**Kick-off: light-seeking teaching robot for schools**

A regional education department is tendering for a small two-wheeled teaching robot in the shape of a lizard. Pupils aged 10 to 14 will wire it, program it and watch it drive toward a lamp. We expect to supply 100 a year. It is a cheap product, and price weighs heavily in the award. The tender also asks us to supply any broken piece singly for five years.

What it must do:
- Drive at 0.2 m/s or more on a level classroom floor, and turn on the spot.
- Tell whether the light is stronger on the left or the right, and show its state by a coloured light that the class can see.
- Run for 3 hours at an average of 3 W on one set of cells that any shop sells. The schools don't want chargers.
- Survive being snatched up in one hand: 13.5 N upward, wherever the hand grips.

What it must fit:
- A storage tray with 320 x 135 x 145 mm for each robot.
- At most 550 g with cells.
- The course's controller pattern, the Arduino Uno: 68.6 x 53.3 mm, headers at 2.54 mm pitch.
- The schools' programming leads, with a USB mini-B plug whose body is 10.6 x 8.5 mm. The lead must go in with the robot closed up.
- Two later add-ons: an ultrasonic module on a board 45 mm wide, which replaces the light sensing, and a 9 g servo with screws 28 mm apart.

Use and safety:
- Pupils reach the controller's pins without a tool. The cells come out only with one.
- With the robot switched off and the programming lead plugged in, the wheels must not turn.
- Indoor use, and storage at up to 40 °C.

Processes, suppliers and layout are open.

---

**What the classroom asks of it**

The forces are small. At the 550 g limit the robot weighs 5.4 N. With a rolling resistance of 5 % it needs 0.27 N, or 5 N·mm at each of two wheels of 36.5 mm radius. The hand is the hard case: 13.5 N upward, anywhere along whatever it grips. Pupils will also hang the robot by its tail.

Two kinds of access pull apart. The pins must open by hand and the cells must not, so they need separate closures.

**Two driven wheels and a ball**

Two wheels on one axis turn the robot on the spot, and a ball castor carries the rear. Four driven wheels would scrub sideways in every turn and double the cost of the drive. A steered axle can't turn on the spot.

The castor stands 72 mm behind the axle. I estimate the centre of mass at 10 to 20 mm behind the axle, so the ball carries 14 to 28 % of the weight and the snout stays up.

**Servos as the whole drive**

A gearmotor needs a driver board and wiring. A continuous-rotation hobby servo has its driver, gears and output bearings inside and plugs onto three pins, which also suits the lessons. On 5 V it gives 62 rpm and 0.34 N·m at stall, about a third of that in steady use, against the 5 N·mm needed.

At 62 rpm, 0.2 m/s needs a wheel of at least 62 mm. I take 73 mm, which gives 0.24 m/s. The wheel's middle overhangs the servo's collar by only 4.6 mm, so the output bearings carry it directly.

The rims are bare plastic. With friction of 0.4 and 1.7 N on each wheel they slip at about 25 N·mm, so a robot that pushes against a wall spins its wheels and doesn't stall the servos. The price is weak grip on dusty floors.

**Where six cells can go**

Six AA cells give 9 V and still 6 V when each is down to 1 V, enough for a step-down converter to 5 V. Four would fall to 4 V. At 3 W they give 0.33 A when fresh and 0.5 A at 6 V, so 3 hours take at most 1.5 Ah. Alkaline cells hold 2.5 Ah at a light load, but only some 1.5 to 1.8 Ah at these currents.

The servos lie on their sides in the chassis walls, and only 27.6 mm remains between their backs. That is too narrow for cells 50.3 mm long laid across, or for two side by side lengthwise. The flat 94 x 57 mm holder therefore lies on top of the chassis, with a deck above it that carries the controller.

**One hinge, two closures**

A single M3 screw across the neck is the hinge for both the deck and the toothed crest, which is the carrying handle. A snap catch holds the crest's rear, so finger and thumb free it and it swings up 100° off the pin rows. Two screws through posts hold the deck. With them out, the deck opens 90° and bares the cells. A screwed-on handle would save the catch, but pupils would then need a tool.

With the deck shut, a cell would have to rise 12.5 mm to clear its holder's wall, and the controller and the deck's rear strip stand only 7 to 11 mm above the cells.

Four O-rings in the hinge, squeezed by 0.3 mm, keep deck and crest where they are left. At about 30 N a ring, friction of 0.6 and 2.5 mm radius, two rings give 90 N·mm. The deck's weight, some 80 g at 50 mm, needs 40.

**The path of the snatch**

The crest is held at the hinge and by the catch 104 mm behind it. Gripped 20 to 90 mm behind the hinge, it puts up to 11 N on the hinge and 12 N on the catch. Its most stressed neck, 3.5 x 9.4 mm under the second gullet from the front, sees about 10.9 N x 19.5 mm = 213 N·mm, or 11 MPa. PLA bears about 50 along its beads.

The catch's square barbs overlap the deck by 0.8 mm over a width of 3.2 mm: 6 N on 2.6 mm² is 2.3 MPa. A tenon under the crest's foot takes side loads, so the catch's legs don't.

Lifted by the tail's tip, 65 mm behind the body, 13.5 N gives 880 N·mm at the joint. That is 11 MPa in the tail's tongue, 30 x 4 mm, and about 18 MPa in the chassis's 3.2 mm plate between the prongs' slots, where 27 mm of width remains beside the screw hole. These are plain bending stresses: at the hole's edge and the gullets' 0.3 mm radii they can double, which brings the plate to about 36 MPa, still below PLA's 50.

**Printing, at 100 a year**

Nine moulds can't be paid for by 100 robots a year, and spares sold singly for five years suit a process without tooling. Folded or cut sheet would do for the deck and tail, but not for the snout or the servo bays. All nine designs are filament-printed, eight in PLA, which is stiff and cheap and softens near 60 °C, above the 40 °C of storage. The catch flexes at every use, so it is PETG.

Each piece is shaped around one flat face for the bed. The chassis prints on its top and the head on its floor. The crest lies on its side, so that the beads follow the arch. Only the tail needs support, under its tongue.

**Boards and rails**

The controller keeps the Uno outline and adds three-pin rows, so that servos and sensors plug straight in. The step-down converter gives the servo rows 5 V at 2 A, which covers two servos stalled at 1 A each. A regulator of its own feeds the processor, sensors and lamp, so a stall on tired cells doesn't reset the program. USB feeds only that logic rail, and the power switch cuts both rails' supply from the cells. The parts of these circuits aren't in the model yet, only the board with its sockets, pins and switches.

Two photocell modules sit on a slotted bar in the snout, splayed 17° each way. A colour LED stands on the crest, 128 mm above the floor.

The USB socket lies 16 mm left of the middle. The lead's plug then passes the latched catch with about 0.6 mm to spare.

**Wires across a hinge**

The sensor and lamp leads and the right servo's run through a ring beside the hinge, and the left servo's rises just ahead of it. They flex there when the deck opens. The battery lead goes forward to the hinge's axis and back under the deck in a snap-in way, so the deck opens with the plug in.

A fast 2.5 A fuse sits in the plus lead right behind the holder's shroud, glued to the holder's wall with epoxy. The holder is therefore bought in ABS, since glue doesn't hold on PP. Without it, protection would start at the controller, and a short in the lead across the hinge could burn a pupil. Fresh cells, 9 V behind 1.2 ohm, drive 7.5 A through such a short, three times the fuse's rating. Two stalled servos take 1.9 A, which it carries.

**Assembly and service**

The head bolts to the chassis, then come servos, tail and castor. The battery holder, with its fuse and cells, is laid in. The deck, with its controller, goes over it, and its flared tabs centre the holder. The crest drops between the deck's lugs, and the hinge screw joins clip, head, deck and crest. Post screws, catch, sensors, wheels and plugs follow.

Two of the controller's nuts have their centres 3.8 mm from pin headers, too close for a socket. Pliers hold them while the screws turn from below.

**Check against the brief**

- Speed: met, 0.24 m/s unloaded; rolling takes under 2 % of the stall torque. It turns on the spot.
- Light sensing and coloured signal: provided; range in a bright room to be tested.
- Running time: open, since 3 hours may take all that the cells hold, at most 1.5 of some 1.5 to 1.8 Ah; to be tested on real cells before release.
- Snatch of 13.5 N: met by calculation along the crest and at the tail's tip; other grips, such as snout and lamp, are to be tested, and a pull test must confirm the printed pieces.
- Tray: met, 290 x 120 x 128 mm over photocells, wheel screws and LED.
- Mass: met by estimate, about 440 g of the 550 with light infill. Solid prints would make it some 520 g, which is still within the limit.
- Uno pattern: met, 68.6 x 53.3 mm with headers at 2.54 mm. USB with the robot closed: 0.6 mm clear on nominal sizes, but play of 0.3 mm at the controller's screws and 0.15 mm each at crest and catch can use that up. The catch must become narrower or the socket move outward; then to be tested on printed pieces.
- Add-ons: a slot in the head and a bay in the chassis are provided; fit to be tested.
- Access: met. The crest opens by hand, the deck by screwdriver.
- Wheels dead on USB with the switch off: planned through the separate rails; the circuit diagram and a first board must show it.
- Storage at 40 °C: 20 °C below PLA's softening; its creep under tightened screws is to be tested.
- Single spares: met for the printed pieces, which need no tooling; bought parts depend on their makers for the five years. Those without a second maker must be laid in as spares; how many has to be worked out before we bid, and they add to the price.
- Price: not costed; parts, print hours and assembly must be added up before we bid.

Weak spots that I accept: the wheels have no encoders, so straight running depends on trimming the servos. Not accepted but open are the catch's life and the O-rings' friction, estimates until tested. The fuse at the cells blows only once, and a short at the controller may blow it before the resettable fuse there trips. Spare holders therefore come with the fuse fitted.

design.py (build123d, millimetres) builds the pieces and their assembly, and ends with product, the parts list, where each made piece names the folder of its shop programs. Its other words: bodies: what moves as one, the first standing still; joins: how the copies of a body hold; joints: a tree, each at 0 in the pose drawn; after: joints that move first; holds_by: the pair that keeps a setting, or hand, or load; stops: copies that meet at the end of a range; rolls: how it runs on the floor; cables: drawn only; order: each copy with the way it comes from, and how far; show: about six seconds of the product at work; comes_out: pulls right out; along: threaded on before the wire is fixed; limbs: a latch, tab or flap that bends as part of its piece; yearly: how many are made in a year; spec: the ratings, loads, sizes and flows of such a product; turn: leaves its place by turning; drives: what moves each axis. Part 1 of 2:

FILE: design.py
"""A printed two-wheeled teaching robot in the shape of a lizard, light-seeking build.

x runs forward from the wheel axis, y to the robot's left, z up from the floor.
"""
import math

from build123d import *


# ---------------------------------------------------------------- common sizes
PLATE = 3.2  # floors, deck and tail: 16 layers
GAP = 0.2  # between printed faces that push together
TIP_R = 0.4  # the sharpest corner that the nozzle draws
M3_CLEAR, LEAD_IN = 3.4, 0.4
NUT_FLATS, NUT_H, NUT_TRAP = 5.5, 2.4, 5.7  # ISO 4032 M3, and its pocket across flats
LOCK_NUT_H, LOCK_NUT_SINK = 3.7, 2  # DIN 980 M3 on the hinge, and the depth of its pocket
INSERT_HOLE, INSERT_L, LONG_SCREW = 4, 4, 40  # inserts under the posts, and the hinge and castor screws' length
ON_BASE = (Align.CENTER, Align.CENTER, Align.MIN)

# ---------------------------------------------------------------- wheel
WHEEL_R, WHEEL_W, RIM_IN, RIM_EDGE = 36.5, 7.2, 31.2, 1
GROOVE_W, GROOVE_D = 3, 0.7
HUB_R, HUB_W, HUB_BORE = 13.4, 7.2, 9.6
SPOKES, SPOKE_T, SPOKE_EDGE = 3, 4.8, 1.2
SPOKE_SIDE = [(11, 5.8), (21, 2.9), (32, 2.4)]  # radius, half width
SPOKE_ANGLE = {-1: 3, 1: 40}  # of the first spoke, right and left
AXLE_Z = WHEEL_R

# ---------------------------------------------------------------- servo: ears' underside on z = 0, output on the z axis
SERVO_L, SERVO_W, SERVO_AX = 40.4, 20, 10.1  # standard-size hobby servo
SERVO_UP, SERVO_DOWN, SERVO_BEVEL = 9.6, 26.7, (9, 3)
CAP_RIB, LABEL_RECESS = (20, 1.2), (6, 11, 0.2)  # reach and width; length, width and depth
SERVO_EARS, EAR_T, EAR_HOLE, EAR_PITCH = 54.5, 2.5, 4.4, (49.5, 10)
SERVO_MID = SERVO_AX - SERVO_L / 2
COLLAR_D, COLLAR_H, SERVO_LEAD_Z = 13, 1.2, -22.7
SPLINE_D, SPLINE_ROOT, SPLINE_TEETH, SPLINE_Z = 5.9, 5.3, 25, (12, 15.4)  # 25-tooth servo spline
HORN_D, HORN_T, HORN_BOSS, HORN_SEAT = 21, 2.2, 9, 17
HORN_RIB = (1.4, 1.6, 9.5)  # width, depth and reach of the four ribs that key it to the hub
WHEEL_OFF = 11.8  # from the ears' underside to the wheel's inner face
HORN_TOP = WHEEL_OFF + HUB_W

# ---------------------------------------------------------------- chassis
BELLY, TOP, WALL = 25, 51, 3
SIDE_Y, SEAM_X, SEAM_Y, FRONT_X, REAR_X, REAR_Y = 40.5, 33, 36, 29, -92.5, 22
CHASSIS_SIDE = [(SEAM_X, SEAM_Y), (20, SIDE_Y), (-40, SIDE_Y), (-59, 33.5), (REAR_X, REAR_Y)]
FRONT_WALL, POST_LUG_T = 2.6, 6.4
TOP_WINDOWS = [(-9, 38, 60, 10), (21.2, 10.4, 68, 3)]  # middle x, length, width, corner radius
CROSS_WALL_X, CROSS_WALL_T = -80, 2.4
MICRO_SERVO = (23.4, 12.6, 28, 1.8)  # bay for an optional 9 g servo: width, height, screw pitch, pilot
LEAD_NOTCH = (22.5, 9, 11)  # y, width and height of the way for the servos' leads and plugs through the front wall
HEAD_SCREW_Y, HEAD_SCREW_Z = 5.6, 36
EAR_SCREWS = [(SERVO_MID + EAR_PITCH[0] / 2, EAR_PITCH[1] / 2), (SERVO_MID - EAR_PITCH[0] / 2, -EAR_PITCH[1] / 2)]

# ---------------------------------------------------------------- castor
CASTOR_X, CASTOR_H, CASTOR_HOLE_Y, PILLAR_D = -72, 17, 19, 8.5
BALL_D, CUP_R, FLANGE_T = 15, 14, 1

# ---------------------------------------------------------------- tail
TAIL_TEETH = [(-96.5, -27.5), (-106, -20), (-112, -25), (-121, -14.5), (-127, -18), (-135, -5), (-143, -5.5), (-148, 8.5), (-156, 9.5), (-158, 25)]
TAIL_HOLLOW, TAIL_ROOT_Y = (-123, 10.5), 21
TONGUE_L, TONGUE_W, TONGUE_T, TONGUE_RAMP = 11, 30, 4, 7  # the tail screw clamps it under the chassis's top
PRONG_Y, PRONG_W, PRONG_L, TAIL_SCREW_X = 16.5, 2.2, 5, -86.6

# ---------------------------------------------------------------- head
CHEEK_T = 2.2
CHEEK_FLARE = [(SEAM_X + GAP, SEAM_Y), (37.5, 34.8), (43, 33.6)]
SNOUT_SIDE = (104, 20.2)  # where the cheek's straight line would end
CHEEK_TOP = [(SEAM_X + GAP, TOP), (45, 53.5), (56, 54.3), (66, 53.3), (73, 50.4), (78.5, 45.5), (82.3, 38.8), (83.7, 32.5), (83.2, BELLY + PLATE)]
EYE, EYE_D = (66, 40.8), 6.6
LOBE, LOBE_R, LIP, LIP_X = (103.8, 18), 9.2, (111, 15), 114.2
REAR_WINDOW = [(38, 27), (81, 20)]
NOSE_WINDOW = [(89.5, 18.5), (106, 17.5)]
BAR_RISE, BAR_SLOT = 1.2, 35.4  # the slotted bar stands proud, clear of the modules' solder joints
HEAD_WALL_X, HEAD_WALL_TOP = 32.4, 46.6
UPRIGHT_Y, UPRIGHT_T, UPRIGHT_TOP = 11.2, 6, 68.4
SONAR_BLOCK = (69.4, 74, 22, 47.8)  # from x, to x, inner y, top: carries an optional ultrasonic module
SONAR_HOLES, SONAR_HOLE_D, SONAR_EDGE = (34.2, 45), 1.8, 0.6
SONAR_RIBS = [(78, 80, 22.2, 44.6), (78.3, 79.7, 21.6, 33.6)]

# ---------------------------------------------------------------- hinge; deck, crest and catch have their origin on it
HINGE_X, HINGE_Z = 33.5, 62.3
UPRIGHT_L = 2 * (HINGE_X - FRONT_X - GAP)
DECK_TILT, DECK_TOP, DECK_OPEN, CREST_OPEN = 2, 11, 90, 100
DECK_UNDER = DECK_TOP - PLATE
DECK = Location((HINGE_X, 0, HINGE_Z), (0, DECK_TILT, 0))
LEVEL = DECK.inverse()  # the chassis's frame, seen from the deck
CREST_W, HINGE_PLAY = 9.4, 0.25
LUG_IN, LUG_OUT, LUG_FRONT, LUG_LOW = CREST_W / 2 + HINGE_PLAY, UPRIGHT_Y - HINGE_PLAY, 4.2, -6
DECK_FRONT, GUSSET_LOW = -7.5, 3.2
DOG_ANGLE, DOG_W, UPRIGHT_HUB_R = 140, 3, 3.2  # a dog on each lug meets a shoulder in the upright when the deck is open
RING_BORE, RING_CORD, RING_SQUEEZE = 3.5, 1.5, 0.3  # an O-ring in each face of the lugs brakes deck and crest
RING_POCKET = RING_CORD - RING_SQUEEZE - HINGE_PLAY
LOOM_BAY, LOOM_BAY_R = (-8, 20), 6.5  # keeps the open deck's edge off the wires that rise from the clip
POST, POST_R = (-83.7, 41), 7.8
DECK_SIDE = [(DECK_FRONT, LUG_OUT), (-14.5, 31.3), (-74, 39.5), (-91.5, 36), (-92.5, 17.5), (-102.5, 12.3)]
DECK_REAR, DECK_CORNER = -114.8, 7
DECK_WINDOW = [(-26, 26.8), (-34, 28.8), (-83, 35.6)]
POST_BLEND = [(-74, 39.5), (-78.5, 46), (-91.3, 41), (-91.5, 33), (-74, 35)]
TAB_X, TAB_L, TAB_LOW = -34, 14.5, -4
KEEPER_X, KEEPER_Y, KEEPER_LOW = (-91, -84), 35, -6  # keeps the holder's rear down
TAB_FLARE = (2, 4)  # width and height of the lead-in that centres the battery holder
LEAD_WAY_Y, LEAD_SLOT, LEAD_MOUTH = 28.6, (1.6, 2.3), 1.1  # the battery lead's snap-in way under the deck
STOP_ANGLE, STOP_R = 150, (5, 6.5)  # where the crest's heel meets the deck
CREST_HUB_R = 4.2
CREST_BACK = [(4.4, 3.8), (-2.6, 25), (-4, 27.6), (-4.5, 23.4), (-19, 42.8), (-19.5, 36), (-38.2, 51.2), (-38.4, 45.5), (-59.5, 52.2),
              (-59.6, 46), (-83.5, 47.7), (-82.7, 38.6), (-93.8, 35.4)]
CREST_ARCH = [(-98.5, DECK_TOP), (-91, 25.8), (-76.8, 35.6), (-59.5, 41), (-40, 40), (-22.2, 33.7), (-10.8, 22.6), (-6.9, 10.8), (-3.8, 3)]
CREST_HOLE = (-78.7, 44.2)
TENON_X, TENON_L, TENON_H, TENON_PLAY = -100, 2.4, 3, (0.4, 0.15)  # under the crest's rear foot, where it takes the handle's side load
CATCH_X, CATCH_T, CATCH_SEAT = -105.7, PLATE, 25.2
CATCH_BAR, CATCH_R = (10.5, 4.5), 10.8  # the bar's reach and height; the round thumb pad
LEG_OUT, LEG_TIP, LEG_T = 9.5, 1, (2.7, 2.5, 2.2, 1.2)  # a leg tapers from root to knee, barb and tip, so that it bends evenly
BARB, LEG_TRAVEL, LEG_SLIT = 0.8, 1.1, 1.6  # the barb's hold under the deck, and its way to the slot's inner wall
LEG_ROOT, LEG_KNEE, LEG_HOOK = CATCH_SEAT - 1.2, DECK_TOP + 3, DECK_UNDER - GAP
GUIDE_LOW = CATCH_SEAT - 3.7  # two stubs between the legs centre the catch on the crest
SLOT_IN, SLOT_OUT = LEG_OUT - LEG_T[2] - LEG_TRAVEL, LEG_OUT + GAP
LEG_FLEX = round(math.degrees(LEG_TRAVEL / (LEG_ROOT - LEG_HOOK)), 1)
CLIP, CLIP_R, CLIP_T, CLIP_Z, CLIP_EAR = (45.6, 18.7), 7.7, 1.6, (54.3, 67.3), 3
BRACKET_X, BRACKET_W, BRACKET_TOP, BRACKET_LEG_R, BRACKET_SLOT = (-83.8, -74.6), 22.6, 53.4, 4.1, 3.2

# ---------------------------------------------------------------- battery
CELLS, CELL_D, CELL_L, CELL_PITCH = 6, 14.3, 50.3, 15.2  # IEC R6 (AA)
HOLDER_L, HOLDER_W, HOLDER_H, HOLDER_WALL, HOLDER_X = 94, 57, 14, 1.3, -21
CELL_Z, CRADLE_D, CONTACT_T = 8.6, 14.6, 0.4  # cradles and contacts
CELL_XS = [((CELLS - 1) / 2 - k) * CELL_PITCH for k in range(CELLS)]
TAGS = [(CELL_XS[-1] + 3, 3.5), (CELL_XS[-1] + 7, 2)]  # x and z of the plus and minus tags
SHROUD, SHROUD_WALL = (11, 2.4, 4.8), 0.9  # covers the tags and grips their leads
FUSE_L, FUSE_D, FUSE_AT = 7.1, 2.4, (-43.4, 4)  # in the plus lead; x and z of its middle on the holder's right wall

# ---------------------------------------------------------------- boards
PCB_T, PITCH, PIN, PIN_HOLE, PIN_OUT, PIN_TAIL = 1.6, 2.54, 0.64, 1, 6, 2.4  # 2.54 mm pin headers
PIN_GRIP = 0.6  # the bars and the plugs' contacts are this tight on a pin
PLUG_L, ANGLED_RISE, ANGLED_NECK, SOCKET_H, WIRE_D = 14, 4, 3, 8.5, 1.3
UNO_OUTLINE = [(0, 0), (66.04, 0), (66.04, 2.54), (68.58, 5.08), (68.58, 37.85), (66.04, 40.39), (66.04, 51.82), (64.52, 53.34), (0, 53.34)]  # Arduino Uno
UNO_HOLES, UNO_HOLE_D = [(66.04, 7.62), (66.04, 35.56), (15.24, 50.8), (13.97, 2.54)], 3.2
UNO_AT, SPACER_H, SPACER_BORE = (-83.4, -26.67), 2, 2.95
UNO_SCREWS = [(UNO_AT[0] + x, UNO_AT[1] + y) for x, y in UNO_HOLES[:3]]
SOCKETS = {"power": ((39.37, 2.54), 6), "analogue": ((57.15, 2.54), 6), "high": ((32.77, 50.8), 8), "low": ((54.61, 50.8), 8)}
DIGITAL_AT, DIGITAL_N, ANALOGUE_AT, ANALOGUE_N = (46.99, 44.45), 14, (54.61, 8.89), 6
ISP_AT, RADIO_AT = (64.9, 27.94), (5.08, 50.3)
JACK_AT, JACK_SLOTS = (11.4, 7.6), [((0, 0), 90), ((-6, 0), 90), ((-3, -4.7), 0)]  # 5.5 x 2.1 barrel socket
RESET_AT, RESET_PINS, RESET_PEGS = (20.3, 3.6), [(2.25, 0), (-2.25, 0)], [(3.5, 2.5), (-3.5, 2.5)]
SWITCH_AT, BATTERY_AT, BATTERY_PITCH = (3.6, 21.5), (24, 45), 2  # power switch and JST PH battery socket
USB_AT, USB_SHELL = (-0.6, 43), (9.2, 7.7, 4)  # mouth of the USB mini-B socket: a plug of 10.6 x 8.5 passes beside the catch
USB_PINS, USB_LEGS = [(7 + 1.2 * (k % 2), (2 - k) * 0.8) for k in range(5)], [(3, -3.65), (3, 3.65)]
SERVO_COLUMNS, LAMP_COLUMN, LAMP_GROUND_COLUMN = (2, 3), 9, 5  # D11 and D10; D5 to D3; beside D8
SENSOR_X, SENSOR_W, SENSOR_HEADER_X = (-8.8, 28.2), 15.5, -7
SENSOR_AT, SENSOR_SPLAY = (85.2, 14), 17
TRIMMER_AT, TRIMMER_PINS = (12.7, 3.5), [(-PITCH, -PITCH / 2), (0, PITCH / 2), (PITCH, -PITCH / 2)]
PHOTOCELL_X, PHOTOCELL_PITCH, PHOTOCELL_REACH, PHOTOCELL_RISE, LEAD_HOLE = 25.5, 3.4, 20, 7.5, 0.8
LAMP_L, LAMP_W, LAMP_Z, LED_X, LED_PITCH, LED_RISE, LAMP_HEADER_X = 17, 15, 48.6, 5, 2, 4.7, 15.2


def both_sides(half):
    """A whole outline from its left half."""
    return half + [(x, -y) for x, y in reversed(half)]


def grid(columns, rows=1):
    """Pin places of a header about its middle, column by column."""
    return [((c - (columns - 1) / 2) * PITCH, (r - (rows - 1) / 2) * PITCH) for c in range(columns) for r in range(rows)]


def moved(at, points):
    return [(at[0] + x, at[1] + y) for x, y in points]


def polar(radius, angle):
    return radius * math.cos(math.radians(angle)), radius * math.sin(math.radians(angle))


def side_plane(y):
    """Sketch plane with x forward and z up at that y; it extrudes toward the right."""
    return Plane.XZ.offset(-y)


def outline(points):
    """A closed polygon as a face that looks along +z, whichever way the points run."""
    area = sum(a[0] * b[1] - b[0] * a[1] for a, b in zip(points, points[1:] + points[:1]))
    return Polygon(*(points if area > 0 else points[::-1]), align=None, mode=Mode.PRIVATE)


POST_AXES = [DECK * Location((POST[0], side * POST[1], DECK_TOP)) for side in (-1, 1)]
POST_L = (POST_AXES[0].position.Z - TOP) / math.cos(math.radians(DECK_TILT))
POST_FEET = [axis * Location((0, 0, -POST_L)) for axis in POST_AXES]


# ================================================================ printed pieces
def make_chassis():
    under = TOP - PLATE
    inner = [(x, y - WALL) for x, y in CHASSIS_SIDE]
    front_in = FRONT_X - FRONT_WALL
    with BuildPart() as chassis:
        with BuildSketch(Plane.XY.offset(BELLY)):
            add(outline(both_sides(CHASSIS_SIDE)))
            with Locations((FRONT_X + 5, 0)):  # the head's floor reaches in between the side walls
                Rectangle(10, 2 * (SEAM_Y - WALL), mode=Mode.SUBTRACT)
        extrude(amount=TOP - BELLY)
        with BuildSketch(Plane.XY.offset(BELLY)):
            add(outline(both_sides(inner)))
            with Locations((front_in + 10, 0)):
                Rectangle(20, 2 * SIDE_Y, mode=Mode.SUBTRACT)
            with Locations((CROSS_WALL_X, 0)):
                Rectangle(CROSS_WALL_T, 2 * SIDE_Y, mode=Mode.SUBTRACT)
        extrude(amount=under - BELLY, mode=Mode.SUBTRACT)
        with BuildSketch(Plane.XY.offset(under)):
            for x, length, width, corner in TOP_WINDOWS:
                with Locations((x, 0)):
                    RectangleRounded(length, width, corner)
        extrude(amount=PLATE, mode=Mode.SUBTRACT)

        # lugs under the deck's posts, each with a hole for its threaded insert
        with BuildSketch(Plane.XY.offset(TOP - POST_LUG_T)):
            for side, foot in zip((-1, 1), POST_FEET):
                shift = foot.position.X - POST[0]
                add(outline([(x + shift, side * y) for x, y in POST_BLEND]))
                with Locations((foot.position.X, foot.position.Y)):
                    Circle(POST_R)
        extrude(amount=POST_LUG_T)
        with Locations(*POST_FEET):
            Cylinder(INSERT_HOLE / 2, 2 * POST_LUG_T + 1, mode=Mode.SUBTRACT)

        # castor pillars, braced to the side walls
        pillars = [(CASTOR_X, side * CASTOR_HOLE_Y) for side in (-1, 1)]
        with BuildSketch(Plane.XY.offset(CASTOR_H)):
            with Locations(*pillars):
                Circle(PILLAR_D / 2)
        extrude(amount=TOP - CASTOR_H)
        with Locations(*[(x, y * 1.3, BELLY) for x, y in pillars]):
            Box(CROSS_WALL_T, 5, under - BELLY, align=ON_BASE)
        with Locations(*[(x, y, TOP) for x, y in pillars + [(TAIL_SCREW_X, 0)]]):
            CounterSinkHole(M3_CLEAR / 2, M3_CLEAR / 2 + LEAD_IN, counter_sink_angle=90)

        # servo windows, open below, between pillars that trap the ear nuts
        for side in (-1, 1):
            with Locations(*[(SERVO_MID + end * EAR_PITCH[0] / 2, side * (SIDE_Y - WALL - NUT_H / 2), BELLY) for end in (-1, 1)]):
                Box(9.5, NUT_H + GAP, under - BELLY, align=ON_BASE)
        with Locations(*[(SERVO_MID, side * SIDE_Y, BELLY) for side in (-1, 1)]):
            Box(SERVO_L + 0.6, 14, AXLE_Z + SERVO_W / 2 + 0.3 - BELLY, align=ON_BASE, mode=Mode.SUBTRACT)
        chamfer([e for e in chassis.edges().filter_by(Axis.Y).group_by(Axis.Z)[0] if abs(abs(e.center().X - SERVO_MID) - SERVO_L / 2) < 0.5], 2 * LEAD_IN)
        ear_holes = [(x, AXLE_Z + up * z) for x, z in EAR_SCREWS for up in (-1, 1)]
        for side in (-1, 1):
            with BuildSketch(side_plane(side * SIDE_Y)):
                with Locations(*ear_holes):
                    Circle(M3_CLEAR / 2)
            extrude(amount=side * WALL, mode=Mode.SUBTRACT)
            with BuildSketch(side_plane(side * (SIDE_Y - WALL))):
                with Locations(*ear_holes):
                    RegularPolygon(NUT_TRAP / 2, 6, major_radius=False, rotation=30)
            extrude(amount=side * (NUT_H + GAP), mode=Mode.SUBTRACT)

        # front wall: nut traps for the head's screws, and the servo leads' notch
        head_holes = [(side * HEAD_SCREW_Y, HEAD_SCREW_Z) for side in (-1, 1)]
        with Locations((front_in - NUT_H / 2, 0, HEAD_SCREW_Z - 5)):
            Box(NUT_H, 2 * HEAD_SCREW_Y + 10, TOP - HEAD_SCREW_Z + 5, align=ON_BASE)
        with BuildSketch(Plane.YZ.offset(front_in)):
            with Locations(*head_holes):
                RegularPolygon(NUT_TRAP / 2, 6, major_radius=False, rotation=30)
        extrude(amount=-NUT_H, mode=Mode.SUBTRACT)
        with BuildSketch(Plane.YZ.offset(front_in)):
            with Locations(*head_holes):
                Circle(M3_CLEAR / 2)
            with Locations((LEAD_NOTCH[0], BELLY)):
                RectangleRounded(LEAD_NOTCH[1], 2 * LEAD_NOTCH[2], 2)
        extrude(amount=FRONT_WALL, mode=Mode.SUBTRACT)

        # rear: micro servo bay, and slots for the tail's prongs
        width, height, pitch, pilot = MICRO_SERVO
        with BuildSketch(Plane.YZ.offset(CROSS_WALL_X)):
            with Locations((0, BELLY)):
                Rectangle(width, 2 * height)
            with Locations(*[(side * pitch / 2, BELLY + height / 2) for side in (-1, 1)]):
                Circle(pilot / 2)
        extrude(amount=CROSS_WALL_T / 2, both=True, mode=Mode.SUBTRACT)
        with Locations(*[(REAR_X, side * PRONG_Y, under) for side in (-1, 1)]):
            Box(2 * (PRONG_L + GAP), PRONG_W + 2 * GAP, PLATE, align=ON_BASE, mode=Mode.SUBTRACT)
    return chassis.part


def cheek_strip(side, width):
    """Plan of a strip that follows a cheek's outer face, from the seam to the snout."""
    outer = [(x, side * y) for x, y in CHEEK_FLARE + [SNOUT_SIDE]]
    inner = [(x, y - side * width) for x, y in outer]
    with BuildSketch(mode=Mode.PRIVATE) as strip:
        with BuildLine():
            for line in (outer, inner):
                ThreePointArc(*line[:3])
                Line(*line[2:])
            Line(outer[0], inner[0])
            Line(outer[-1], inner[-1])
        make_face()
    return strip.sketch


def make_head():
    floor_top, rear = BELLY + PLATE, FRONT_X
    with BuildPart() as head:
        # the cheeks: their plan, cut to their side profile
        with BuildSketch(Plane.XY.offset(BELLY)):
            for side in (-1, 1):
                add(cheek_strip(side, CHEEK_T))
        extrude(amount=32, dir=(0, 0, 1))
        with BuildSketch(Plane.XZ):
            with BuildLine():
                Spline(*CHEEK_TOP)
                Polyline(CHEEK_TOP[-1], (SNOUT_SIDE[0], floor_top), (SNOUT_SIDE[0], BELLY), (CHEEK_TOP[0][0], BELLY), CHEEK_TOP[0])
            make_face()
            with Locations(EYE):
                Circle(EYE_D / 2, mode=Mode.SUBTRACT)
        extrude(amount=SIDE_Y, both=True, mode=Mode.INTERSECT)

        # open floor with its two nose lobes and the lip between them
        with BuildSketch(Plane.XY.offset(BELLY)):
            tongue = SEAM_Y - WALL - 2 * GAP
            add(outline(both_sides([(rear, tongue), (SEAM_X + GAP, tongue)] + [(x, y - 1) for x, y in CHEEK_FLARE + [SNOUT_SIDE]] + [LIP])))
            with Locations(LOBE, (LOBE[0], -LOBE[1])):
                Circle(LOBE_R)
            with BuildLine():
                lip = ThreePointArc(LIP, (LIP_X, 0), (LIP[0], -LIP[1]))
                Line(lip @ 1, lip @ 0)
            make_face()
            for window in (REAR_WINDOW, NOSE_WINDOW):
                add(outline(both_sides(window)), mode=Mode.SUBTRACT)
        extrude(amount=PLATE, dir=(0, 0, 1))
        with BuildSketch(Plane.XY.offset(floor_top)):
            add(outline(both_sides([REAR_WINDOW[1], (NOSE_WINDOW[0][0], REAR_WINDOW[1][1])])))
        extrude(amount=BAR_RISE)
        with BuildSketch(Plane.XY.offset(BELLY)):
            with Locations((SENSOR_AT[0], 0)):
                SlotOverall(BAR_SLOT, M3_CLEAR, rotation=90)
        extrude(amount=PLATE + BAR_RISE, mode=Mode.SUBTRACT)

        # rear wall between the two hinge uprights
        with BuildSketch(Plane.YZ.offset(rear)):
            with Locations((0, (BELLY + HEAD_WALL_TOP) / 2)):
                Rectangle(2 * (UPRIGHT_Y + UPRIGHT_T / 2), HEAD_WALL_TOP - BELLY)
            with Locations(*[(side * HEAD_SCREW_Y, HEAD_SCREW_Z) for side in (-1, 1)]):
                Circle(M3_CLEAR / 2, mode=Mode.SUBTRACT)
        extrude(amount=HEAD_WALL_X - rear)
        front, shoulder = HINGE_X + UPRIGHT_L / 2, UPRIGHT_TOP - 1.4
        for y in (-UPRIGHT_Y, UPRIGHT_Y + UPRIGHT_T):
            with BuildSketch(side_plane(y)):
                with BuildLine():
                    Polyline((rear, shoulder), (rear, BELLY), (front, BELLY), (front, shoulder))
                    ThreePointArc((front, shoulder), (HINGE_X, UPRIGHT_TOP), (rear, shoulder))
                make_face()
                with Locations((HINGE_X, HINGE_Z)):
                    Circle(M3_CLEAR / 2, mode=Mode.SUBTRACT)
            extrude(amount=UPRIGHT_T, dir=(0, -1, 0))
        chamfer([e for e in head.edges().filter_by(Axis.Z) if abs(e.center().X - front) < 0.01 and abs(e.center().Y) > UPRIGHT_Y + 1 and e.length > 30], 0.8)
        with BuildSketch(side_plane(-UPRIGHT_Y - UPRIGHT_T)):
            with Locations((HINGE_X, HINGE_Z)):
                RegularPolygon(NUT_TRAP / 2, 6, major_radius=False, rotation=30)
        extrude(amount=-LOCK_NUT_SINK, mode=Mode.SUBTRACT)
        for side in (-1, 1):  # rebates in which the deck's dogs swing, up to the shoulders that stop them
            with BuildSketch(side_plane(side * UPRIGHT_Y)):
                add(outline(moved((HINGE_X, HINGE_Z), [(0, 0)] + [polar(2 * UPRIGHT_L, a) for a in (DOG_ANGLE - DECK_TILT - DECK_OPEN, 120, 185)])))
                with Locations((HINGE_X, HINGE_Z)):
                    Circle(UPRIGHT_HUB_R, mode=Mode.SUBTRACT)
            extrude(amount=-side * (DOG_W + HINGE_PLAY), mode=Mode.SUBTRACT)

        # block and ribs inside each cheek, between which an ultrasonic module slides
        for side in (-1, 1):
            for x0, x1, y, top in [SONAR_BLOCK] + SONAR_RIBS:
                back = [(x, side * (cheek_y(x) - 1)) for x in (x1, x0)]
                with BuildSketch(Plane.XY.offset(BELLY)) as rib:
                    add(outline([(x0, side * y), (x1, side * y)] + back))
                    fillet([v for v in rib.vertices() if abs(abs(v.Y) - y) < 0.01], SONAR_EDGE)
                extrude(amount=top - BELLY)
            with BuildSketch(side_plane(side * SONAR_BLOCK[2])):
                with Locations(*[((SONAR_BLOCK[0] + SONAR_BLOCK[1]) / 2, z) for z in SONAR_HOLES]):
                    Circle(SONAR_HOLE_D / 2)
            extrude(amount=-side * 3.5, mode=Mode.SUBTRACT)
    return head.part


def cheek_y(x):
    """Half width of the head where its cheek is straight."""
    (x0, y0), (x1, y1) = CHEEK_FLARE[-1], SNOUT_SIDE
    return y0 + (y1 - y0) * (x - x0) / (x1 - x0)


def make_tail():
    root = REAR_X - GAP
    with BuildPart() as tail:
        with BuildSketch() as plan:
            with BuildLine():
                Polyline((root, TAIL_ROOT_Y), (root, -REAR_Y), *TAIL_TEETH)
                ThreePointArc(TAIL_TEETH[-1], TAIL_HOLLOW, (root, TAIL_ROOT_Y))
            make_face()
            fillet(plan.vertices(), TIP_R)
        extrude(amount=PLATE, dir=(0, 0, 1))
        with Locations(*[(root + PRONG_L / 2, side * PRONG_Y) for side in (-1, 1)]):
            Box(PRONG_L, PRONG_W, PLATE, align=ON_BASE)
        chamfer(tail.edges().filter_by(Axis.Z).group_by(Axis.X)[-1], LEAD_IN)
        with BuildSketch(Plane.XZ) as tongue:
            add(outline([(root - TONGUE_RAMP, 0), (root - 2, -TONGUE_T), (root + TONGUE_L, -TONGUE_T), (root + TONGUE_L, 0)]))
            chamfer(tongue.vertices().group_by(Axis.X)[-1], LEAD_IN)
        extrude(amount=TONGUE_W / 2, both=True)
        with Locations((TAIL_SCREW_X, 0, PLATE)):
            Hole(M3_CLEAR / 2)
    return tail.part


def make_deck():
    with BuildPart() as deck:
        with BuildSketch(Plane.XY.offset(DECK_UNDER)) as plate:
            rim = both_sides(DECK_SIDE)
            with BuildLine():
                Polyline(*rim[len(DECK_SIDE):], *DECK_SIDE)
                ThreePointArc(DECK_SIDE[-1], (DECK_REAR, 0), rim[len(DECK_SIDE)])
            make_face()
            fillet([v for v in plate.vertices() if v.X in (DECK_SIDE[1][0], DECK_SIDE[4][0])], DECK_CORNER)
            with BuildSketch(mode=Mode.PRIVATE) as window:
                add(outline(both_sides(DECK_WINDOW)))
                fillet(window.vertices().group_by(Axis.X)[0], 10)
                fillet(window.vertices().group_by(Axis.X)[-1], 4)
            add(window.sketch, mode=Mode.SUBTRACT)
            with Locations((UNO_SCREWS[2][0], UNO_SCREWS[2][1] + 4)):  # boss for the controller's rear screw
                SlotCenterToCenter(8, 9, rotation=90)
            with Locations(LOOM_BAY):
                Circle(LOOM_BAY_R, mode=Mode.SUBTRACT)
        extrude(amount=PLATE, dir=(0, 0, 1))

        # posts that stand on the chassis, and tabs beside the battery holder
        holder_y = HOLDER_W / 2 + 0.5
        for side in (-1, 1):
            with BuildSketch(Plane.XY.offset(DECK_TOP)):
                add(outline([(x, side * y) for x, y in POST_BLEND]))
                with Locations((POST[0], side * POST[1])):
                    Circle(POST_R)
            extrude(amount=-POST_L - 2)
            (x0, y0), (x1, y1) = DECK_SIDE[1:3]
            edge = [(x, side * (y0 + (y1 - y0) * (x - x0) / (x1 - x0))) for x in (TAB_X, TAB_X + TAB_L)]
            keeper = side * DECK_WINDOW[0][1]
            with BuildSketch(Plane.XY.offset(DECK_TOP)):
                add(outline(edge + [(TAB_X + TAB_L, keeper), (TAB_X, keeper)]))
            extrude(amount=TAB_LOW - DECK_TOP)
            with BuildSketch(Plane.XY.offset(DECK_TOP)):
                add(outline([(x, keeper) for x in KEEPER_X] + [(x, side * KEEPER_Y) for x in KEEPER_X[::-1]]))
            extrude(amount=KEEPER_LOW - DECK_TOP)
        with Locations(LEVEL * Location((HOLDER_X, 0, TOP))):
            Box(2 * HOLDER_L, 2 * holder_y, HOLDER_H + 0.3, align=ON_BASE, mode=Mode.SUBTRACT)
            Box(2 * HOLDER_L, 4 * holder_y, 10, align=(Align.CENTER, Align.CENTER, Align.MAX), mode=Mode.SUBTRACT)
        flare_w, flare_h = TAB_FLARE
        way_y, way_z, mouth_h = LEAD_WAY_Y + LEAD_SLOT[0] / 2, DECK_UNDER - LEAD_SLOT[1], LEAD_MOUTH * math.sqrt(2)
        lead_mouth = [(way_y - run, way_z - run + rise) for run, rise in ((0, 0), (3, 0), (3, mouth_h), (0, mouth_h))]  # at 45 degrees, so that it prints
        for x, length, low in ((TAB_X, TAB_L, TAB_LOW), (KEEPER_X[0], KEEPER_X[1] - KEEPER_X[0], KEEPER_LOW)):
            with BuildSketch(Plane.YZ.offset(x)):
                add(outline([(side * y, z) for side in (-1, 1) for y, z in [(holder_y, low + flare_h), (holder_y + flare_w, low)][::side]]))
                with Locations((LEAD_WAY_Y, DECK_UNDER)):
                    Rectangle(*LEAD_SLOT, align=(Align.CENTER, Align.MAX))
                add(outline(lead_mouth))
            extrude(amount=length, dir=(1, 0, 0), mode=Mode.SUBTRACT)

        # hinge lugs with their dogs, and the web between them that stops the open crest
        for y in (-LUG_IN, LUG_OUT):
            with BuildSketch(side_plane(y)):
                with BuildLine():
                    back = Polyline((-3.5, DECK_TOP), (DECK_FRONT, DECK_TOP), (DECK_FRONT, 0), (-3, LUG_LOW), (LUG_FRONT, LUG_LOW), (LUG_FRONT, 1.5))
                    TangentArc(back @ 1, back @ 0, tangent=(0, 1))
                make_face()
                Circle(M3_CLEAR / 2, mode=Mode.SUBTRACT)
            extrude(amount=LUG_OUT - LUG_IN, dir=(0, -1, 0))
        for side in (-1, 1):
            with BuildSketch(side_plane(side * LUG_OUT)):
                add(outline([(0, 0), (DECK_FRONT, DECK_FRONT * math.tan(math.radians(DOG_ANGLE))), (DECK_FRONT, 0)]))
                Circle(UPRIGHT_HUB_R + GAP, mode=Mode.SUBTRACT)
            extrude(amount=-side * (HINGE_PLAY + DOG_W))
            for face in (LUG_IN, LUG_OUT - RING_POCKET):
                with BuildSketch(side_plane(side * face)):
                    Circle(RING_BORE / 2 + RING_CORD)
                extrude(amount=-side * RING_POCKET, mode=Mode.SUBTRACT)
        with BuildSketch(Plane.XZ):
            add(outline([polar(STOP_R[0], STOP_ANGLE), polar(DECK_FRONT / math.cos(math.radians(STOP_ANGLE)), STOP_ANGLE), (DECK_FRONT, DECK_TOP)]))
        extrude(amount=LUG_IN, both=True)
        with BuildSketch(Plane.XZ):  # gusset behind the lugs, clear of the first cell
            add(outline([(DECK_FRONT, DECK_UNDER), (DECK_WINDOW[0][0] + 1, DECK_UNDER), (DECK_FRONT, GUSSET_LOW)]))
        extrude(amount=LUG_OUT, both=True)
        with Locations(Location((*UNO_SCREWS[1], DECK_UNDER), (180, 0, 0))):  # room for a board screw's head
            Cylinder(3.2, DECK_UNDER, align=ON_BASE, mode=Mode.SUBTRACT)
        chamfer([e for e in deck.edges().filter_by(Axis.X) if abs(e.center().Z - LUG_LOW) < 0.01], LEAD_IN)

        with Locations(*[(x, y, DECK_TOP) for x, y in UNO_SCREWS + both_sides([POST])]):
            CounterSinkHole(M3_CLEAR / 2, M3_CLEAR / 2 + LEAD_IN, counter_sink_angle=90)

        # slots for the catch's legs, and the mortise for the crest's tenon
        with Locations(*[(CATCH_X + CATCH_T / 2, side * (SLOT_IN + SLOT_OUT) / 2, DECK_UNDER) for side in (-1, 1)]):
            Box(CATCH_T + 3 * GAP, SLOT_OUT - SLOT_IN, PLATE, align=ON_BASE, mode=Mode.SUBTRACT)
        with Locations((TENON_X, 0, DECK_UNDER)):
            Box(TENON_L + 2 * TENON_PLAY[0], CREST_W + 2 * TENON_PLAY[1], PLATE, align=ON_BASE, mode=Mode.SUBTRACT)
    return deck.part


def make_crest():
    notch = CATCH_X - 0.3
    rear_foot = [(CATCH_X + CATCH_BAR[0] + 0.4, CATCH_SEAT), (notch, CATCH_SEAT), (notch, 32), (notch - 2, 30.5), (notch - 2, 21.5), (notch - 4.5, DECK_TOP)]
    heel = STOP_ANGLE + CREST_OPEN
    with BuildPart() as crest:
        with BuildSketch(Plane.XZ) as side:
            with BuildLine():
                Polyline(*CREST_BACK, *rear_foot, *CREST_ARCH, polar(CREST_HUB_R, 180))
                RadiusArc(polar(CREST_HUB_R, 180), polar(CREST_HUB_R, heel), -CREST_HUB_R)
                Line(polar(CREST_HUB_R, heel), polar(STOP_R[1], heel))
                toe = ThreePointArc(polar(STOP_R[1], heel), (2.8, -4.4), (CREST_BACK[0][0], -1))
                Line(toe @ 1, CREST_BACK[0])
            make_face()
            tips = CREST_BACK[2::2] + rear_foot[2::3] + [polar(STOP_R[1], heel)]
            fillet([v for v in side.vertices() if any(math.dist((v.X, v.Y), tip) < 0.01 for tip in tips)], TIP_R)
            fillet([v for v in side.vertices() if any(math.dist((v.X, v.Y), gullet) < 0.01 for gullet in CREST_BACK[3::2])], TIP_R * 0.75)
            with Locations((0, 0), CREST_HOLE):
                Circle(M3_CLEAR / 2, mode=Mode.SUBTRACT)
        extrude(amount=CREST_W / 2, both=True)
        with Locations((TENON_X, 0, DECK_TOP - TENON_H)):
            Box(TENON_L, CREST_W, TENON_H, align=ON_BASE)
        chamfer([e for e in crest.edges() if abs(e.center().Z - DECK_TOP + TENON_H) < 0.01 and e.center().X < TENON_X + TENON_L], 2 * LEAD_IN)
    return crest.part


def make_catch():
    """A staple over the crest's rear foot. Its legs snap through the deck and hold by square barbs.

    3 N on each lets go; at the slots' inner walls they are stretched by 1.1 %, 23 MPa, half of what PETG bears.
    """
    root_t, knee_t, hook_t, tip_t = LEG_T
    seat, barb, slit, tip, flank = CATCH_SEAT + GAP / 2, SLOT_OUT + BARB, CATCH_R - root_t, SLOT_OUT - 0.5, CREST_W / 2 + TENON_PLAY[1]
    leg = [(CATCH_R, LEG_ROOT), (LEG_OUT, LEG_KNEE), (LEG_OUT, LEG_HOOK), (barb, LEG_HOOK), (barb, LEG_HOOK - 0.8), (tip, LEG_TIP),
           (tip - tip_t, LEG_TIP), (LEG_OUT - hook_t, LEG_HOOK), (LEG_OUT - knee_t, LEG_KNEE), (slit, LEG_ROOT)]
    guide = [(slit - LEG_SLIT, LEG_ROOT), (slit - LEG_SLIT, GUIDE_LOW), (flank + LEAD_IN, GUIDE_LOW), (flank, GUIDE_LOW + 1), (flank, seat), (0, seat)]
    with BuildPart() as catch:
        with BuildSketch(Plane.YZ.offset(CATCH_X)):
            with BuildLine():
                Polyline(*leg)
                ThreePointArc(leg[-1], ((slit + guide[0][0]) / 2, LEG_ROOT + LEG_SLIT / 2), guide[0])
                Polyline(*guide)
                mirror(about=Plane.YZ)
                ThreePointArc(leg[0], (0, LEG_ROOT + CATCH_R), (-CATCH_R, LEG_ROOT))
            make_face()
        extrude(amount=CATCH_T, dir=(1, 0, 0))
        with Locations((CATCH_X + CATCH_BAR[0] / 2, 0, seat)):  # the bar that lies in the crest's notch
            Box(CATCH_BAR[0], 2 * (LEG_OUT - 0.5), CATCH_BAR[1], align=ON_BASE)
        chamfer(catch.edges().group_by(Axis.X)[-1].sort_by(Axis.Z)[-1], 1)
    return catch.part


def make_cable_clip():
    low, high = CLIP_Z
    ear_in, ear_r = UPRIGHT_Y + UPRIGHT_T, UPRIGHT_L / 2
    with BuildPart() as clip:
        with BuildSketch(side_plane(ear_in + CLIP_EAR)):
            with BuildLine():
                root = CLIP[0] - CLIP_R + CLIP_T / 2
                Polyline((HINGE_X - 1, high), (root, high), (root, low), (root - 1, low), moved((HINGE_X, HINGE_Z), [polar(ear_r, 235)])[0])
                ThreePointArc(*moved((HINGE_X, HINGE_Z), [polar(ear_r, 235), polar(ear_r, 170)]), (HINGE_X - 1, high))
            make_face()
            with Locations((HINGE_X, HINGE_Z)):
                Circle(M3_CLEAR / 2, mode=Mode.SUBTRACT)
        extrude(amount=CLIP_EAR, dir=(0, -1, 0))
        with BuildSketch(Plane.XY.offset(low)):
            with Locations(CLIP):
                Circle(CLIP_R)
            back = HINGE_X + ear_r  # its flat back lies on the upright, so that it can't turn
            add(outline([(back, UPRIGHT_Y + 1), (CLIP[0], CLIP[1] - CLIP_R + GAP), (CLIP[0], ear_in + CLIP_EAR), (back, ear_in + CLIP_EAR)]))
            with Locations(CLIP):
                Circle(CLIP_R - CLIP_T, mode=Mode.SUBTRACT)
        extrude(amount=high - low)
        rims = [e for e in clip.edges().filter_by(GeomType.CIRCLE) if abs(e.radius - CLIP_R + CLIP_T) < 0.01]
        chamfer(rims, LEAD_IN)
        with BuildSketch(side_plane(ear_in)):  # clear of the open deck's dog
            with Locations((back, high)):
                Rectangle(1.4, 1.4, rotation=45)
        extrude(amount=UPRIGHT_T, mode=Mode.SUBTRACT)
    return clip.part


def make_led_bracket():
    rear, front = BRACKET_X
    (x0, z0), (x1, z1) = CREST_BACK[9:11]
    tooth = [(x, z0 + (z1 - z0) * (x - x0) / (x1 - x0)) for x in (rear - 1, front + 1)]
    with BuildPart() as bracket:
        with BuildSketch(Plane.XZ):
            foot = CREST_HOLE[1] - BRACKET_LEG_R
            add(outline([(rear, BRACKET_TOP), (rear, foot + 2.6), (rear + 2.6, foot), (CREST_HOLE[0], foot), (front, CREST_HOLE[1] + 1), (front, BRACKET_TOP)]))
            with Locations(CREST_HOLE):
                Circle(BRACKET_LEG_R)
                Circle(M3_CLEAR / 2, mode=Mode.SUBTRACT)
        extrude(amount=BRACKET_W / 2, both=True)
        chamfer(bracket.edges().group_by(Axis.Z)[-1], 0.8)
        with BuildSketch(Plane.XZ):  # the saddle sits on the tooth's back
            add(outline(tooth + [(front + 1, 30), (rear - 1, 30)]))
        extrude(amount=CREST_W / 2 + GAP / 2, both=True, mode=Mode.SUBTRACT)
        with Locations((front, 0, LAMP_Z)):
            Box(2 * BRACKET_SLOT, LAMP_W + GAP, PCB_T + GAP, align=ON_BASE, mode=Mode.SUBTRACT)
    return bracket.part


def make_wheel():
    mid = WHEEL_W / 2
    rib_w, rib_d, rib_r = HORN_RIB
    with BuildPart() as spoke:
        with BuildSketch():
            with BuildLine():
                left = ThreePointArc(*SPOKE_SIDE)
                right = ThreePointArc(*[(r, -w) for r, w in SPOKE_SIDE])
                Line(left @ 0, right @ 0)
                Line(left @ 1, right @ 1)
            make_face()
        extrude(amount=SPOKE_T, dir=(0, 0, 1))
        fillet(spoke.edges().group_by(Axis.Z)[-1].filter_by(GeomType.CIRCLE), SPOKE_EDGE)
    with BuildPart() as wheel:
        with BuildSketch(Plane.XZ) as section:
            add(outline([(RIM_IN, 0), (WHEEL_R, 0), (WHEEL_R, WHEEL_W), (RIM_IN, WHEEL_W)]))
            seat = HUB_W - HORN_T
            add(outline([(HUB_BORE / 2, 0), (HUB_R, 0), (HUB_R, HUB_W), (HORN_D / 2 + 0.1, HUB_W), (HORN_D / 2 + 0.1, seat), (HUB_BORE / 2, seat)]))
            fillet([v for v in section.vertices() if v.Y >= WHEEL_W and v.X >= HUB_R], RIM_EDGE)
            chamfer([v for v in section.vertices() if v.Y == 0 and v.X == WHEEL_R], 0.6)
            chamfer([v for v in section.vertices() if v.Y == HUB_W and v.X < HORN_D / 2 + 1], 0.3)
            groove_r = (GROOVE_W ** 2 / 4 + GROOVE_D ** 2) / (2 * GROOVE_D)
            with Locations((WHEEL_R - GROOVE_D + groove_r, mid)):
                Circle(groove_r, mode=Mode.SUBTRACT)
        revolve(axis=Axis.Z)
        with PolarLocations(0, SPOKES):
            add(spoke.part)
        with BuildSketch(Plane.XY.offset(seat)):
            for angle in (0, 90):
                Rectangle(2 * (rib_r + GAP), rib_w + GAP, rotation=angle)
        extrude(amount=-rib_d - GAP, mode=Mode.SUBTRACT)
    return wheel.part


# ================================================================ circuit boards: underside on z = 0
def controller_pins():
    """The round through holes of each part on the controller: places and drill."""
    pins = {name: (moved(at, grid(count)), PIN_HOLE) for name, (at, count) in SOCKETS.items()}
    return pins | {
        "digital rows": (moved(DIGITAL_AT, grid(DIGITAL_N, 3)), PIN_HOLE),
        "analogue rows": (moved(ANALOGUE_AT, grid(ANALOGUE_N, 3)), PIN_HOLE),
        "isp": (moved(ISP_AT, grid(2, 3)), PIN_HOLE),
        "radio": (moved(RADIO_AT, grid(3, 2)), PIN_HOLE),
        "reset": (moved(RESET_AT, RESET_PINS), PIN_HOLE),
        "reset pegs": (moved(RESET_AT, RESET_PEGS), 1.3),
        "switch": (moved(SWITCH_AT, grid(1, 3)), PIN_HOLE),
        "battery": (moved(BATTERY_AT, [(-BATTERY_PITCH / 2, 0), (BATTERY_PITCH / 2, 0)]), LEAD_HOLE),
        "usb": (moved(USB_AT, USB_PINS), 0.6),
        "usb legs": (moved(USB_AT, USB_LEGS), PIN_HOLE),
        "screws": (UNO_HOLES, UNO_HOLE_D)}


def sensor_pins():
    return {
        "header": (moved((SENSOR_HEADER_X, 0), grid(1, 4)), PIN_HOLE),
        "trimmer": (moved(TRIMMER_AT, TRIMMER_PINS), LEAD_HOLE),
        "photocell": ([(PHOTOCELL_X, side * PHOTOCELL_PITCH / 2) for side in (-1, 1)], LEAD_HOLE),
        "screws": ([(0, 0)], UNO_HOLE_D)}


def lamp_pins():
    return {
        "header": (moved((LAMP_HEADER_X, 0), grid(1, 4)), PIN_HOLE),
        "led": ([(LED_X, (k - 1.5) * LED_PITCH) for k in range(4)], LEAD_HOLE)}


SENSOR_OUTLINE = both_sides([(x, SENSOR_W / 2) for x in SENSOR_X])
LAMP_OUTLINE = both_sides([(0, LAMP_W / 2), (LAMP_L, LAMP_W / 2)])


def bare_board(corners, pins, slots=()):
    with BuildPart() as board:
        with BuildSketch():
            add(outline(corners))
            for places, drill in pins.values():
                with Locations(*places):
                    Circle(drill / 2, mode=Mode.SUBTRACT)
            for at, angle in slots:
                with Locations(at):
                    SlotOverall(3, 1, rotation=angle, mode=Mode.SUBTRACT)
        extrude(amount=PCB_T)
    return board.part


def make_controller_board():
    return bare_board(UNO_OUTLINE, controller_pins(), [(moved(JACK_AT, [at])[0], angle) for at, angle in JACK_SLOTS])


def make_light_sensor_board():
    return bare_board(SENSOR_OUTLINE, sensor_pins())


def make_led_board():
    return bare_board(LAMP_OUTLINE, lamp_pins())


# ================================================================ bought: drive, castor, battery
def spline_section():
    step = 360 / SPLINE_TEETH
    return outline([polar(d / 2, (k + half) * step) for k in range(SPLINE_TEETH) for d, half in ((SPLINE_D, 0), (SPLINE_ROOT, 0.5))])

def make_servo_case():
    with BuildPart() as case:
        with Locations((SERVO_MID, 0, -SERVO_DOWN)):
            Box(SERVO_L, SERVO_W, SERVO_UP + SERVO_DOWN, align=ON_BASE)
        fillet(case.edges().filter_by(Axis.Z), 1)
        rear = SERVO_AX - SERVO_L
        with BuildSketch(Plane.XZ):  # the gear cap slopes over the motor
            add(outline([(rear, SERVO_UP), (rear, SERVO_UP - SERVO_BEVEL[1]), (rear + SERVO_BEVEL[0], SERVO_UP)]))
        extrude(amount=SERVO_W, both=True, mode=Mode.SUBTRACT)
        slope = math.degrees(math.atan2(SERVO_BEVEL[1], SERVO_BEVEL[0]))
        with Locations(Location((rear + SERVO_BEVEL[0] * 0.55, 0, SERVO_UP - SERVO_BEVEL[1] * 0.45), (0, -slope, 0))):
            Box(*LABEL_RECESS[:2], 2 * LABEL_RECESS[2], mode=Mode.SUBTRACT)
        for z in (-3, -21):  # seams between cap, body and bottom plate
            with BuildSketch(Plane.XY.offset(z)):
                with Locations((SERVO_MID, 0)):
                    Rectangle(SERVO_L + 1, SERVO_W + 1)
                    RectangleRounded(SERVO_L - 0.5, SERVO_W - 0.5, 0.8, mode=Mode.SUBTRACT)
            extrude(amount=0.25, mode=Mode.SUBTRACT)
        with BuildSketch():
            with Locations((SERVO_MID, 0)):
                RectangleRounded(SERVO_EARS, SERVO_W - 1, 1.5)
                with GridLocations(*EAR_PITCH, 2, 2):
                    Circle(EAR_HOLE / 2, mode=Mode.SUBTRACT)
                with GridLocations(SERVO_EARS, EAR_PITCH[1], 2, 2):
                    Rectangle(4, 2.4, mode=Mode.SUBTRACT)
        extrude(amount=EAR_T)
        with BuildSketch(Plane.XZ):  # a gusset on each ear
            add(outline([(SERVO_MID + x, z) for x, z in ((-SERVO_EARS / 2, EAR_T), (SERVO_EARS / 2, EAR_T), (SERVO_L / 2, EAR_T + 2), (-SERVO_L / 2, EAR_T + 2))]))
        extrude(amount=0.7, both=True)
        with BuildSketch(Plane.XY.offset(SERVO_UP)):
            Circle(COLLAR_D / 2)
            Rectangle(*CAP_RIB, align=(Align.MAX, Align.CENTER))
        extrude(amount=COLLAR_H)
        with Locations(*[(rear + 2.5, side * 7.5, SERVO_UP) for side in (-1, 1)]):  # ends of the case screws
            Hole(1.3, 4)
        with Locations((0, 0, SERVO_UP + COLLAR_H)):
            Hole(SPLINE_D / 2 + 0.05, SERVO_UP + COLLAR_H)
        with Locations((SERVO_AX + 1, 0, SERVO_LEAD_Z)):  # the lead's strain relief
            Box(2, 6, 3.4)
    return case.part


def make_servo_output():
    with BuildPart() as output:
        with Locations((0, 0, 0.1)):
            Cylinder(SPLINE_D / 2, SPLINE_Z[0] - 0.6, align=ON_BASE)
        with BuildSketch(Plane.XY.offset(SPLINE_Z[0] - 0.5)):
            add(spline_section())
        extrude(amount=SPLINE_Z[1] - SPLINE_Z[0] + 0.5)
        with Locations((0, 0, SPLINE_Z[1])):
            Hole(1.5, 7)
    return output.part


def make_servo_horn():
    rib_w, rib_d, rib_r = HORN_RIB
    under = HORN_TOP - HORN_T
    with BuildPart() as horn:
        with BuildSketch(Plane.XY.offset(under)):
            Circle(HORN_D / 2)
            with PolarLocations(7.6, 4, 45):
                with GridLocations(0, 3.3, 1, 3):
                    Circle(0.75, mode=Mode.SUBTRACT)
        extrude(amount=HORN_T)
        with Locations((0, 0, SPLINE_Z[0])):
            Cylinder(HORN_BOSS / 2, under - SPLINE_Z[0], align=ON_BASE)
        with BuildSketch(Plane.XY.offset(under)):
            for angle in (0, 90):
                Rectangle(2 * rib_r, rib_w, rotation=angle)
        extrude(amount=-rib_d)
        with BuildSketch(Plane.XY.offset(SPLINE_Z[0])):
            add(spline_section())
        extrude(amount=SPLINE_Z[1] - SPLINE_Z[0], mode=Mode.SUBTRACT)
        with Locations((0, 0, HORN_TOP)):
            CounterBoreHole(1.6, 3.2, HORN_TOP - HORN_SEAT)
            Hole(4.3, 0.4)
    return horn.part


def make_castor_housing():
    """Origin on the floor, under the ball."""
    under = CASTOR_H - FLANGE_T
    with BuildPart() as housing:
        with BuildSketch(Plane.XZ):
            with BuildLine():
                Polyline((CUP_R, 12), (CUP_R, under), (0, under), (0, 3.2), (7.6, 3.2))
                ThreePointArc((7.6, 3.2), (12.3, 6.6), (CUP_R, 12))
            make_face()
        revolve(axis=Axis.Z)
        with BuildSketch(Plane.XY.offset(under)):
            Circle(CUP_R + 1)
            add(outline(both_sides([(-13, 7.5), (-3.9, CASTOR_HOLE_Y + 2.2), (3.9, CASTOR_HOLE_Y + 2.2), (13, 7.5)])))
            with GridLocations(0, 2 * CASTOR_HOLE_Y, 1, 2):
                Circle(4.5)
                Circle(M3_CLEAR / 2, mode=Mode.SUBTRACT)
        extrude(amount=FLANGE_T)
        with Locations((0, 0, BALL_D / 2)):
            Sphere(BALL_D / 2 + 0.05, mode=Mode.SUBTRACT)
    return housing.part


def make_castor_ball():
    with BuildPart() as ball:
        with Locations((0, 0, BALL_D / 2)):
            Sphere(BALL_D / 2)
    return ball.part


def plus_side(k):
    """Every other cell is turned round."""
    return -1 if k % 2 else 1


RIVETS = [(k, plus_side(k)) for k in range(CELLS)] + [(0, -1)]  # one at each plus, and one at the first minus


def make_battery_holder():
    inside = HOLDER_W - 2 * HOLDER_WALL
    with BuildPart() as holder:
        Box(HOLDER_L, HOLDER_W, HOLDER_H, align=ON_BASE)
        fillet(holder.edges().filter_by(Axis.Y).group_by(Axis.Z)[-1], 4)
        with Locations((0, 0, HOLDER_WALL)):
            Box(CELLS * CELL_PITCH, inside, HOLDER_H, align=ON_BASE, mode=Mode.SUBTRACT)
        with BuildSketch(Plane.XZ):  # cradles, whose lips the cells snap past
            Rectangle(CELLS * CELL_PITCH, CELL_Z + 3, align=(Align.CENTER, Align.MIN))
            with Locations(*[(x, CELL_Z + (CRADLE_D - CELL_D) / 2) for x in CELL_XS]):
                Circle(CRADLE_D / 2, mode=Mode.SUBTRACT)
        extrude(amount=6, both=True)
        for side in (-1, 1):
            with BuildSketch(side_plane(side * inside / 2)):
                with Locations(*[(CELL_XS[k], CELL_Z) for k, s in RIVETS if s == side]):
                    Circle(1.5)
                with Locations(*[(CELL_XS[k] - CELL_PITCH / 2, CELL_Z) for k, s in RIVETS[:CELLS - 1] if s == side]):
                    Rectangle(1.4, 6)
                if side < 0:
                    with Locations(*TAGS):
                        Rectangle(1.2, 1.2)
            extrude(amount=-side * HOLDER_WALL, mode=Mode.SUBTRACT)
            with BuildSketch(side_plane(side * HOLDER_W / 2)):  # dimples behind the springs
                with Locations(*[(x, CELL_Z) for k, x in enumerate(CELL_XS) if (k, side) not in RIVETS]):
                    Circle(1.5)
            extrude(amount=side * HOLDER_WALL / 2, mode=Mode.SUBTRACT)
        length, width, height = SHROUD
        middle, rear = (TAGS[0][1] + TAGS[1][1]) / 2, (Align.MIN, Align.MAX, Align.CENTER)
        with Locations((CELL_XS[-1], -HOLDER_W / 2, middle)):
            Box(length, width, height, align=rear)
            Box(length - SHROUD_WALL, width - SHROUD_WALL, height - 2 * SHROUD_WALL, align=rear, mode=Mode.SUBTRACT)
    return holder.part


def make_battery_contacts():
    """Riveted plus contacts, conical minus springs, the links that put the cells in series, and two solder tags."""
    wall = HOLDER_W / 2 - HOLDER_WALL
    reach = 2 * wall - 2 * CONTACT_T - CELL_L
    coil = Helix(pitch=reach / 2.5, height=reach, radius=4.2, cone_angle=-35)
    with BuildPart() as spring:
        with BuildSketch(Plane(coil @ 0, z_dir=coil % 0)):
            Circle(0.3)
        sweep(path=coil, is_frenet=True)
    with BuildPart() as contacts:
        for k, x in enumerate(CELL_XS):
            for side in (-1, 1):
                with BuildSketch(side_plane(side * wall)):
                    with Locations((x, CELL_Z)):
                        Circle(4.6)
                    if side == plus_side(k) and k < CELLS - 1:
                        with Locations((x - CELL_PITCH / 2, CELL_Z)):
                            Rectangle(CELL_PITCH, 2)
                extrude(amount=side * CONTACT_T)
            with Locations(Location((x, -plus_side(k) * (wall - CONTACT_T), CELL_Z), (-90 * plus_side(k), 0, 0))):
                add(spring.part)
        minus_x, tag_z = TAGS[1]
        with BuildSketch(side_plane(-wall)):
            for x, z in (TAGS[0], (CELL_XS[0], tag_z)):
                with Locations((x, z + 1.4)):
                    Rectangle(1.2, 4)
            with Locations(((minus_x + CELL_XS[0]) / 2, tag_z)):
                Rectangle(CELL_XS[0] - minus_x + 1.2, 1.2)
        extrude(amount=-CONTACT_T)
        with BuildSketch(side_plane(-wall)):
            with Locations(*TAGS):
                Rectangle(1.2, 1.2)
        extrude(amount=HOLDER_WALL + 0.1)
        for k, side in RIVETS:
            with Locations(Location((CELL_XS[k], side * wall, CELL_Z), (-90 * side, 0, 0))):
                Cylinder(1.5, HOLDER_WALL, align=ON_BASE)
                with Locations((0, 0, HOLDER_WALL)):  # the eyelet's split head
                    Cylinder(1.8, 0.25, align=ON_BASE)
                    with PolarLocations(2.2, 6):
                        Box(1.6, 1.3, 0.25, align=ON_BASE)
                    with Locations((0, 0, 0.25)):
                        Hole(1, 1)
    return contacts.part


def make_fuse():
    """Axial fuse in its bed of glue, whose flat back lies on y = 0."""
    with BuildPart() as fuse:
        Box(FUSE_L, FUSE_D, FUSE_D, align=(Align.CENTER, Align.MAX, Align.CENTER))
        fillet(fuse.edges().filter_by(Axis.X).group_by(Axis.Y)[0], FUSE_D / 2 - 0.1)
    return fuse.part


def make_aa_cell():
    with BuildPart() as cell:
        Cylinder(CELL_D / 2, CELL_L - 1.2, align=ON_BASE)
        chamfer(cell.edges().filter_by(GeomType.CIRCLE), 0.45)
        Cylinder(2.55, CELL_L, align=ON_BASE)
    return cell.part


# ================================================================ bought: fasteners
def make_pan_screw(length):
    """ISO 7045 M3."""
    with BuildPart() as screw:
        Cylinder(2.8, 2.4, align=ON_BASE)
        fillet(screw.edges().sort_by(Axis.Z)[-1], 1.3)
        with Locations((0, 0, -length)):
            Cylinder(1.5, length, align=ON_BASE)
        with Locations((0, 0, 1)):
            for angle in (0, 90):
                Box(3, 0.7, 2, rotation=(0, 0, angle), align=ON_BASE, mode=Mode.SUBTRACT)
    return screw.part


def make_cheese_screw():
    """DIN 84 M3."""
    with BuildPart() as screw:
        Cylinder(2.75, 2, align=ON_BASE)
        fillet(screw.edges().sort_by(Axis.Z)[-1], 0.5)
        with Locations((0, 0, -LONG_SCREW)):
            Cylinder(1.5, LONG_SCREW, align=ON_BASE)
        with Locations((0, 0, 1.1)):
            Box(6, 0.8, 1, rotation=(0, 0, 45), align=ON_BASE, mode=Mode.SUBTRACT)
    return screw.part


def make_button_screw(length):
    """ISO 7380 M3."""
    with BuildPart() as screw:
        with BuildSketch(Plane.XZ):
            with BuildLine():
                Polyline((1.3, 1.65), (0, 1.65), (0, -length), (1.5, -length), (1.5, 0), (2.85, 0), (2.85, 0.25))
                RadiusArc((2.85, 0.25), (1.3, 1.65), -3)
            make_face()
        revolve(axis=Axis.Z)
        with BuildSketch(Plane.XY.offset(1.65)):
            RegularPolygon(1, 6, major_radius=False)
        extrude(amount=-1.1, mode=Mode.SUBTRACT)
    return screw.part


def make_nut(height=NUT_H):
    """ISO 4032 M3, or the taller all-metal lock nut."""
    with BuildPart() as nut:
        Cylinder(3.2, height, align=ON_BASE)
        chamfer(nut.edges().filter_by(GeomType.CIRCLE), 0.35)
        with BuildSketch():
            RegularPolygon(NUT_FLATS / 2, 6, major_radius=False)
            Circle(1.5, mode=Mode.SUBTRACT)
        extrude(amount=height, mode=Mode.INTERSECT)
    return nut.part


def make_nylon_insert_nut():
    """ISO 10511 M3."""
    with BuildPart() as nut:
        add(make_nut())
        with BuildSketch():
            Circle(2.6)
            Circle(1.5, mode=Mode.SUBTRACT)
        extrude(amount=4)
        chamfer(nut.edges().group_by(Axis.Z)[-1].sort_by(SortBy.RADIUS)[-1], 0.4)
    return nut.part
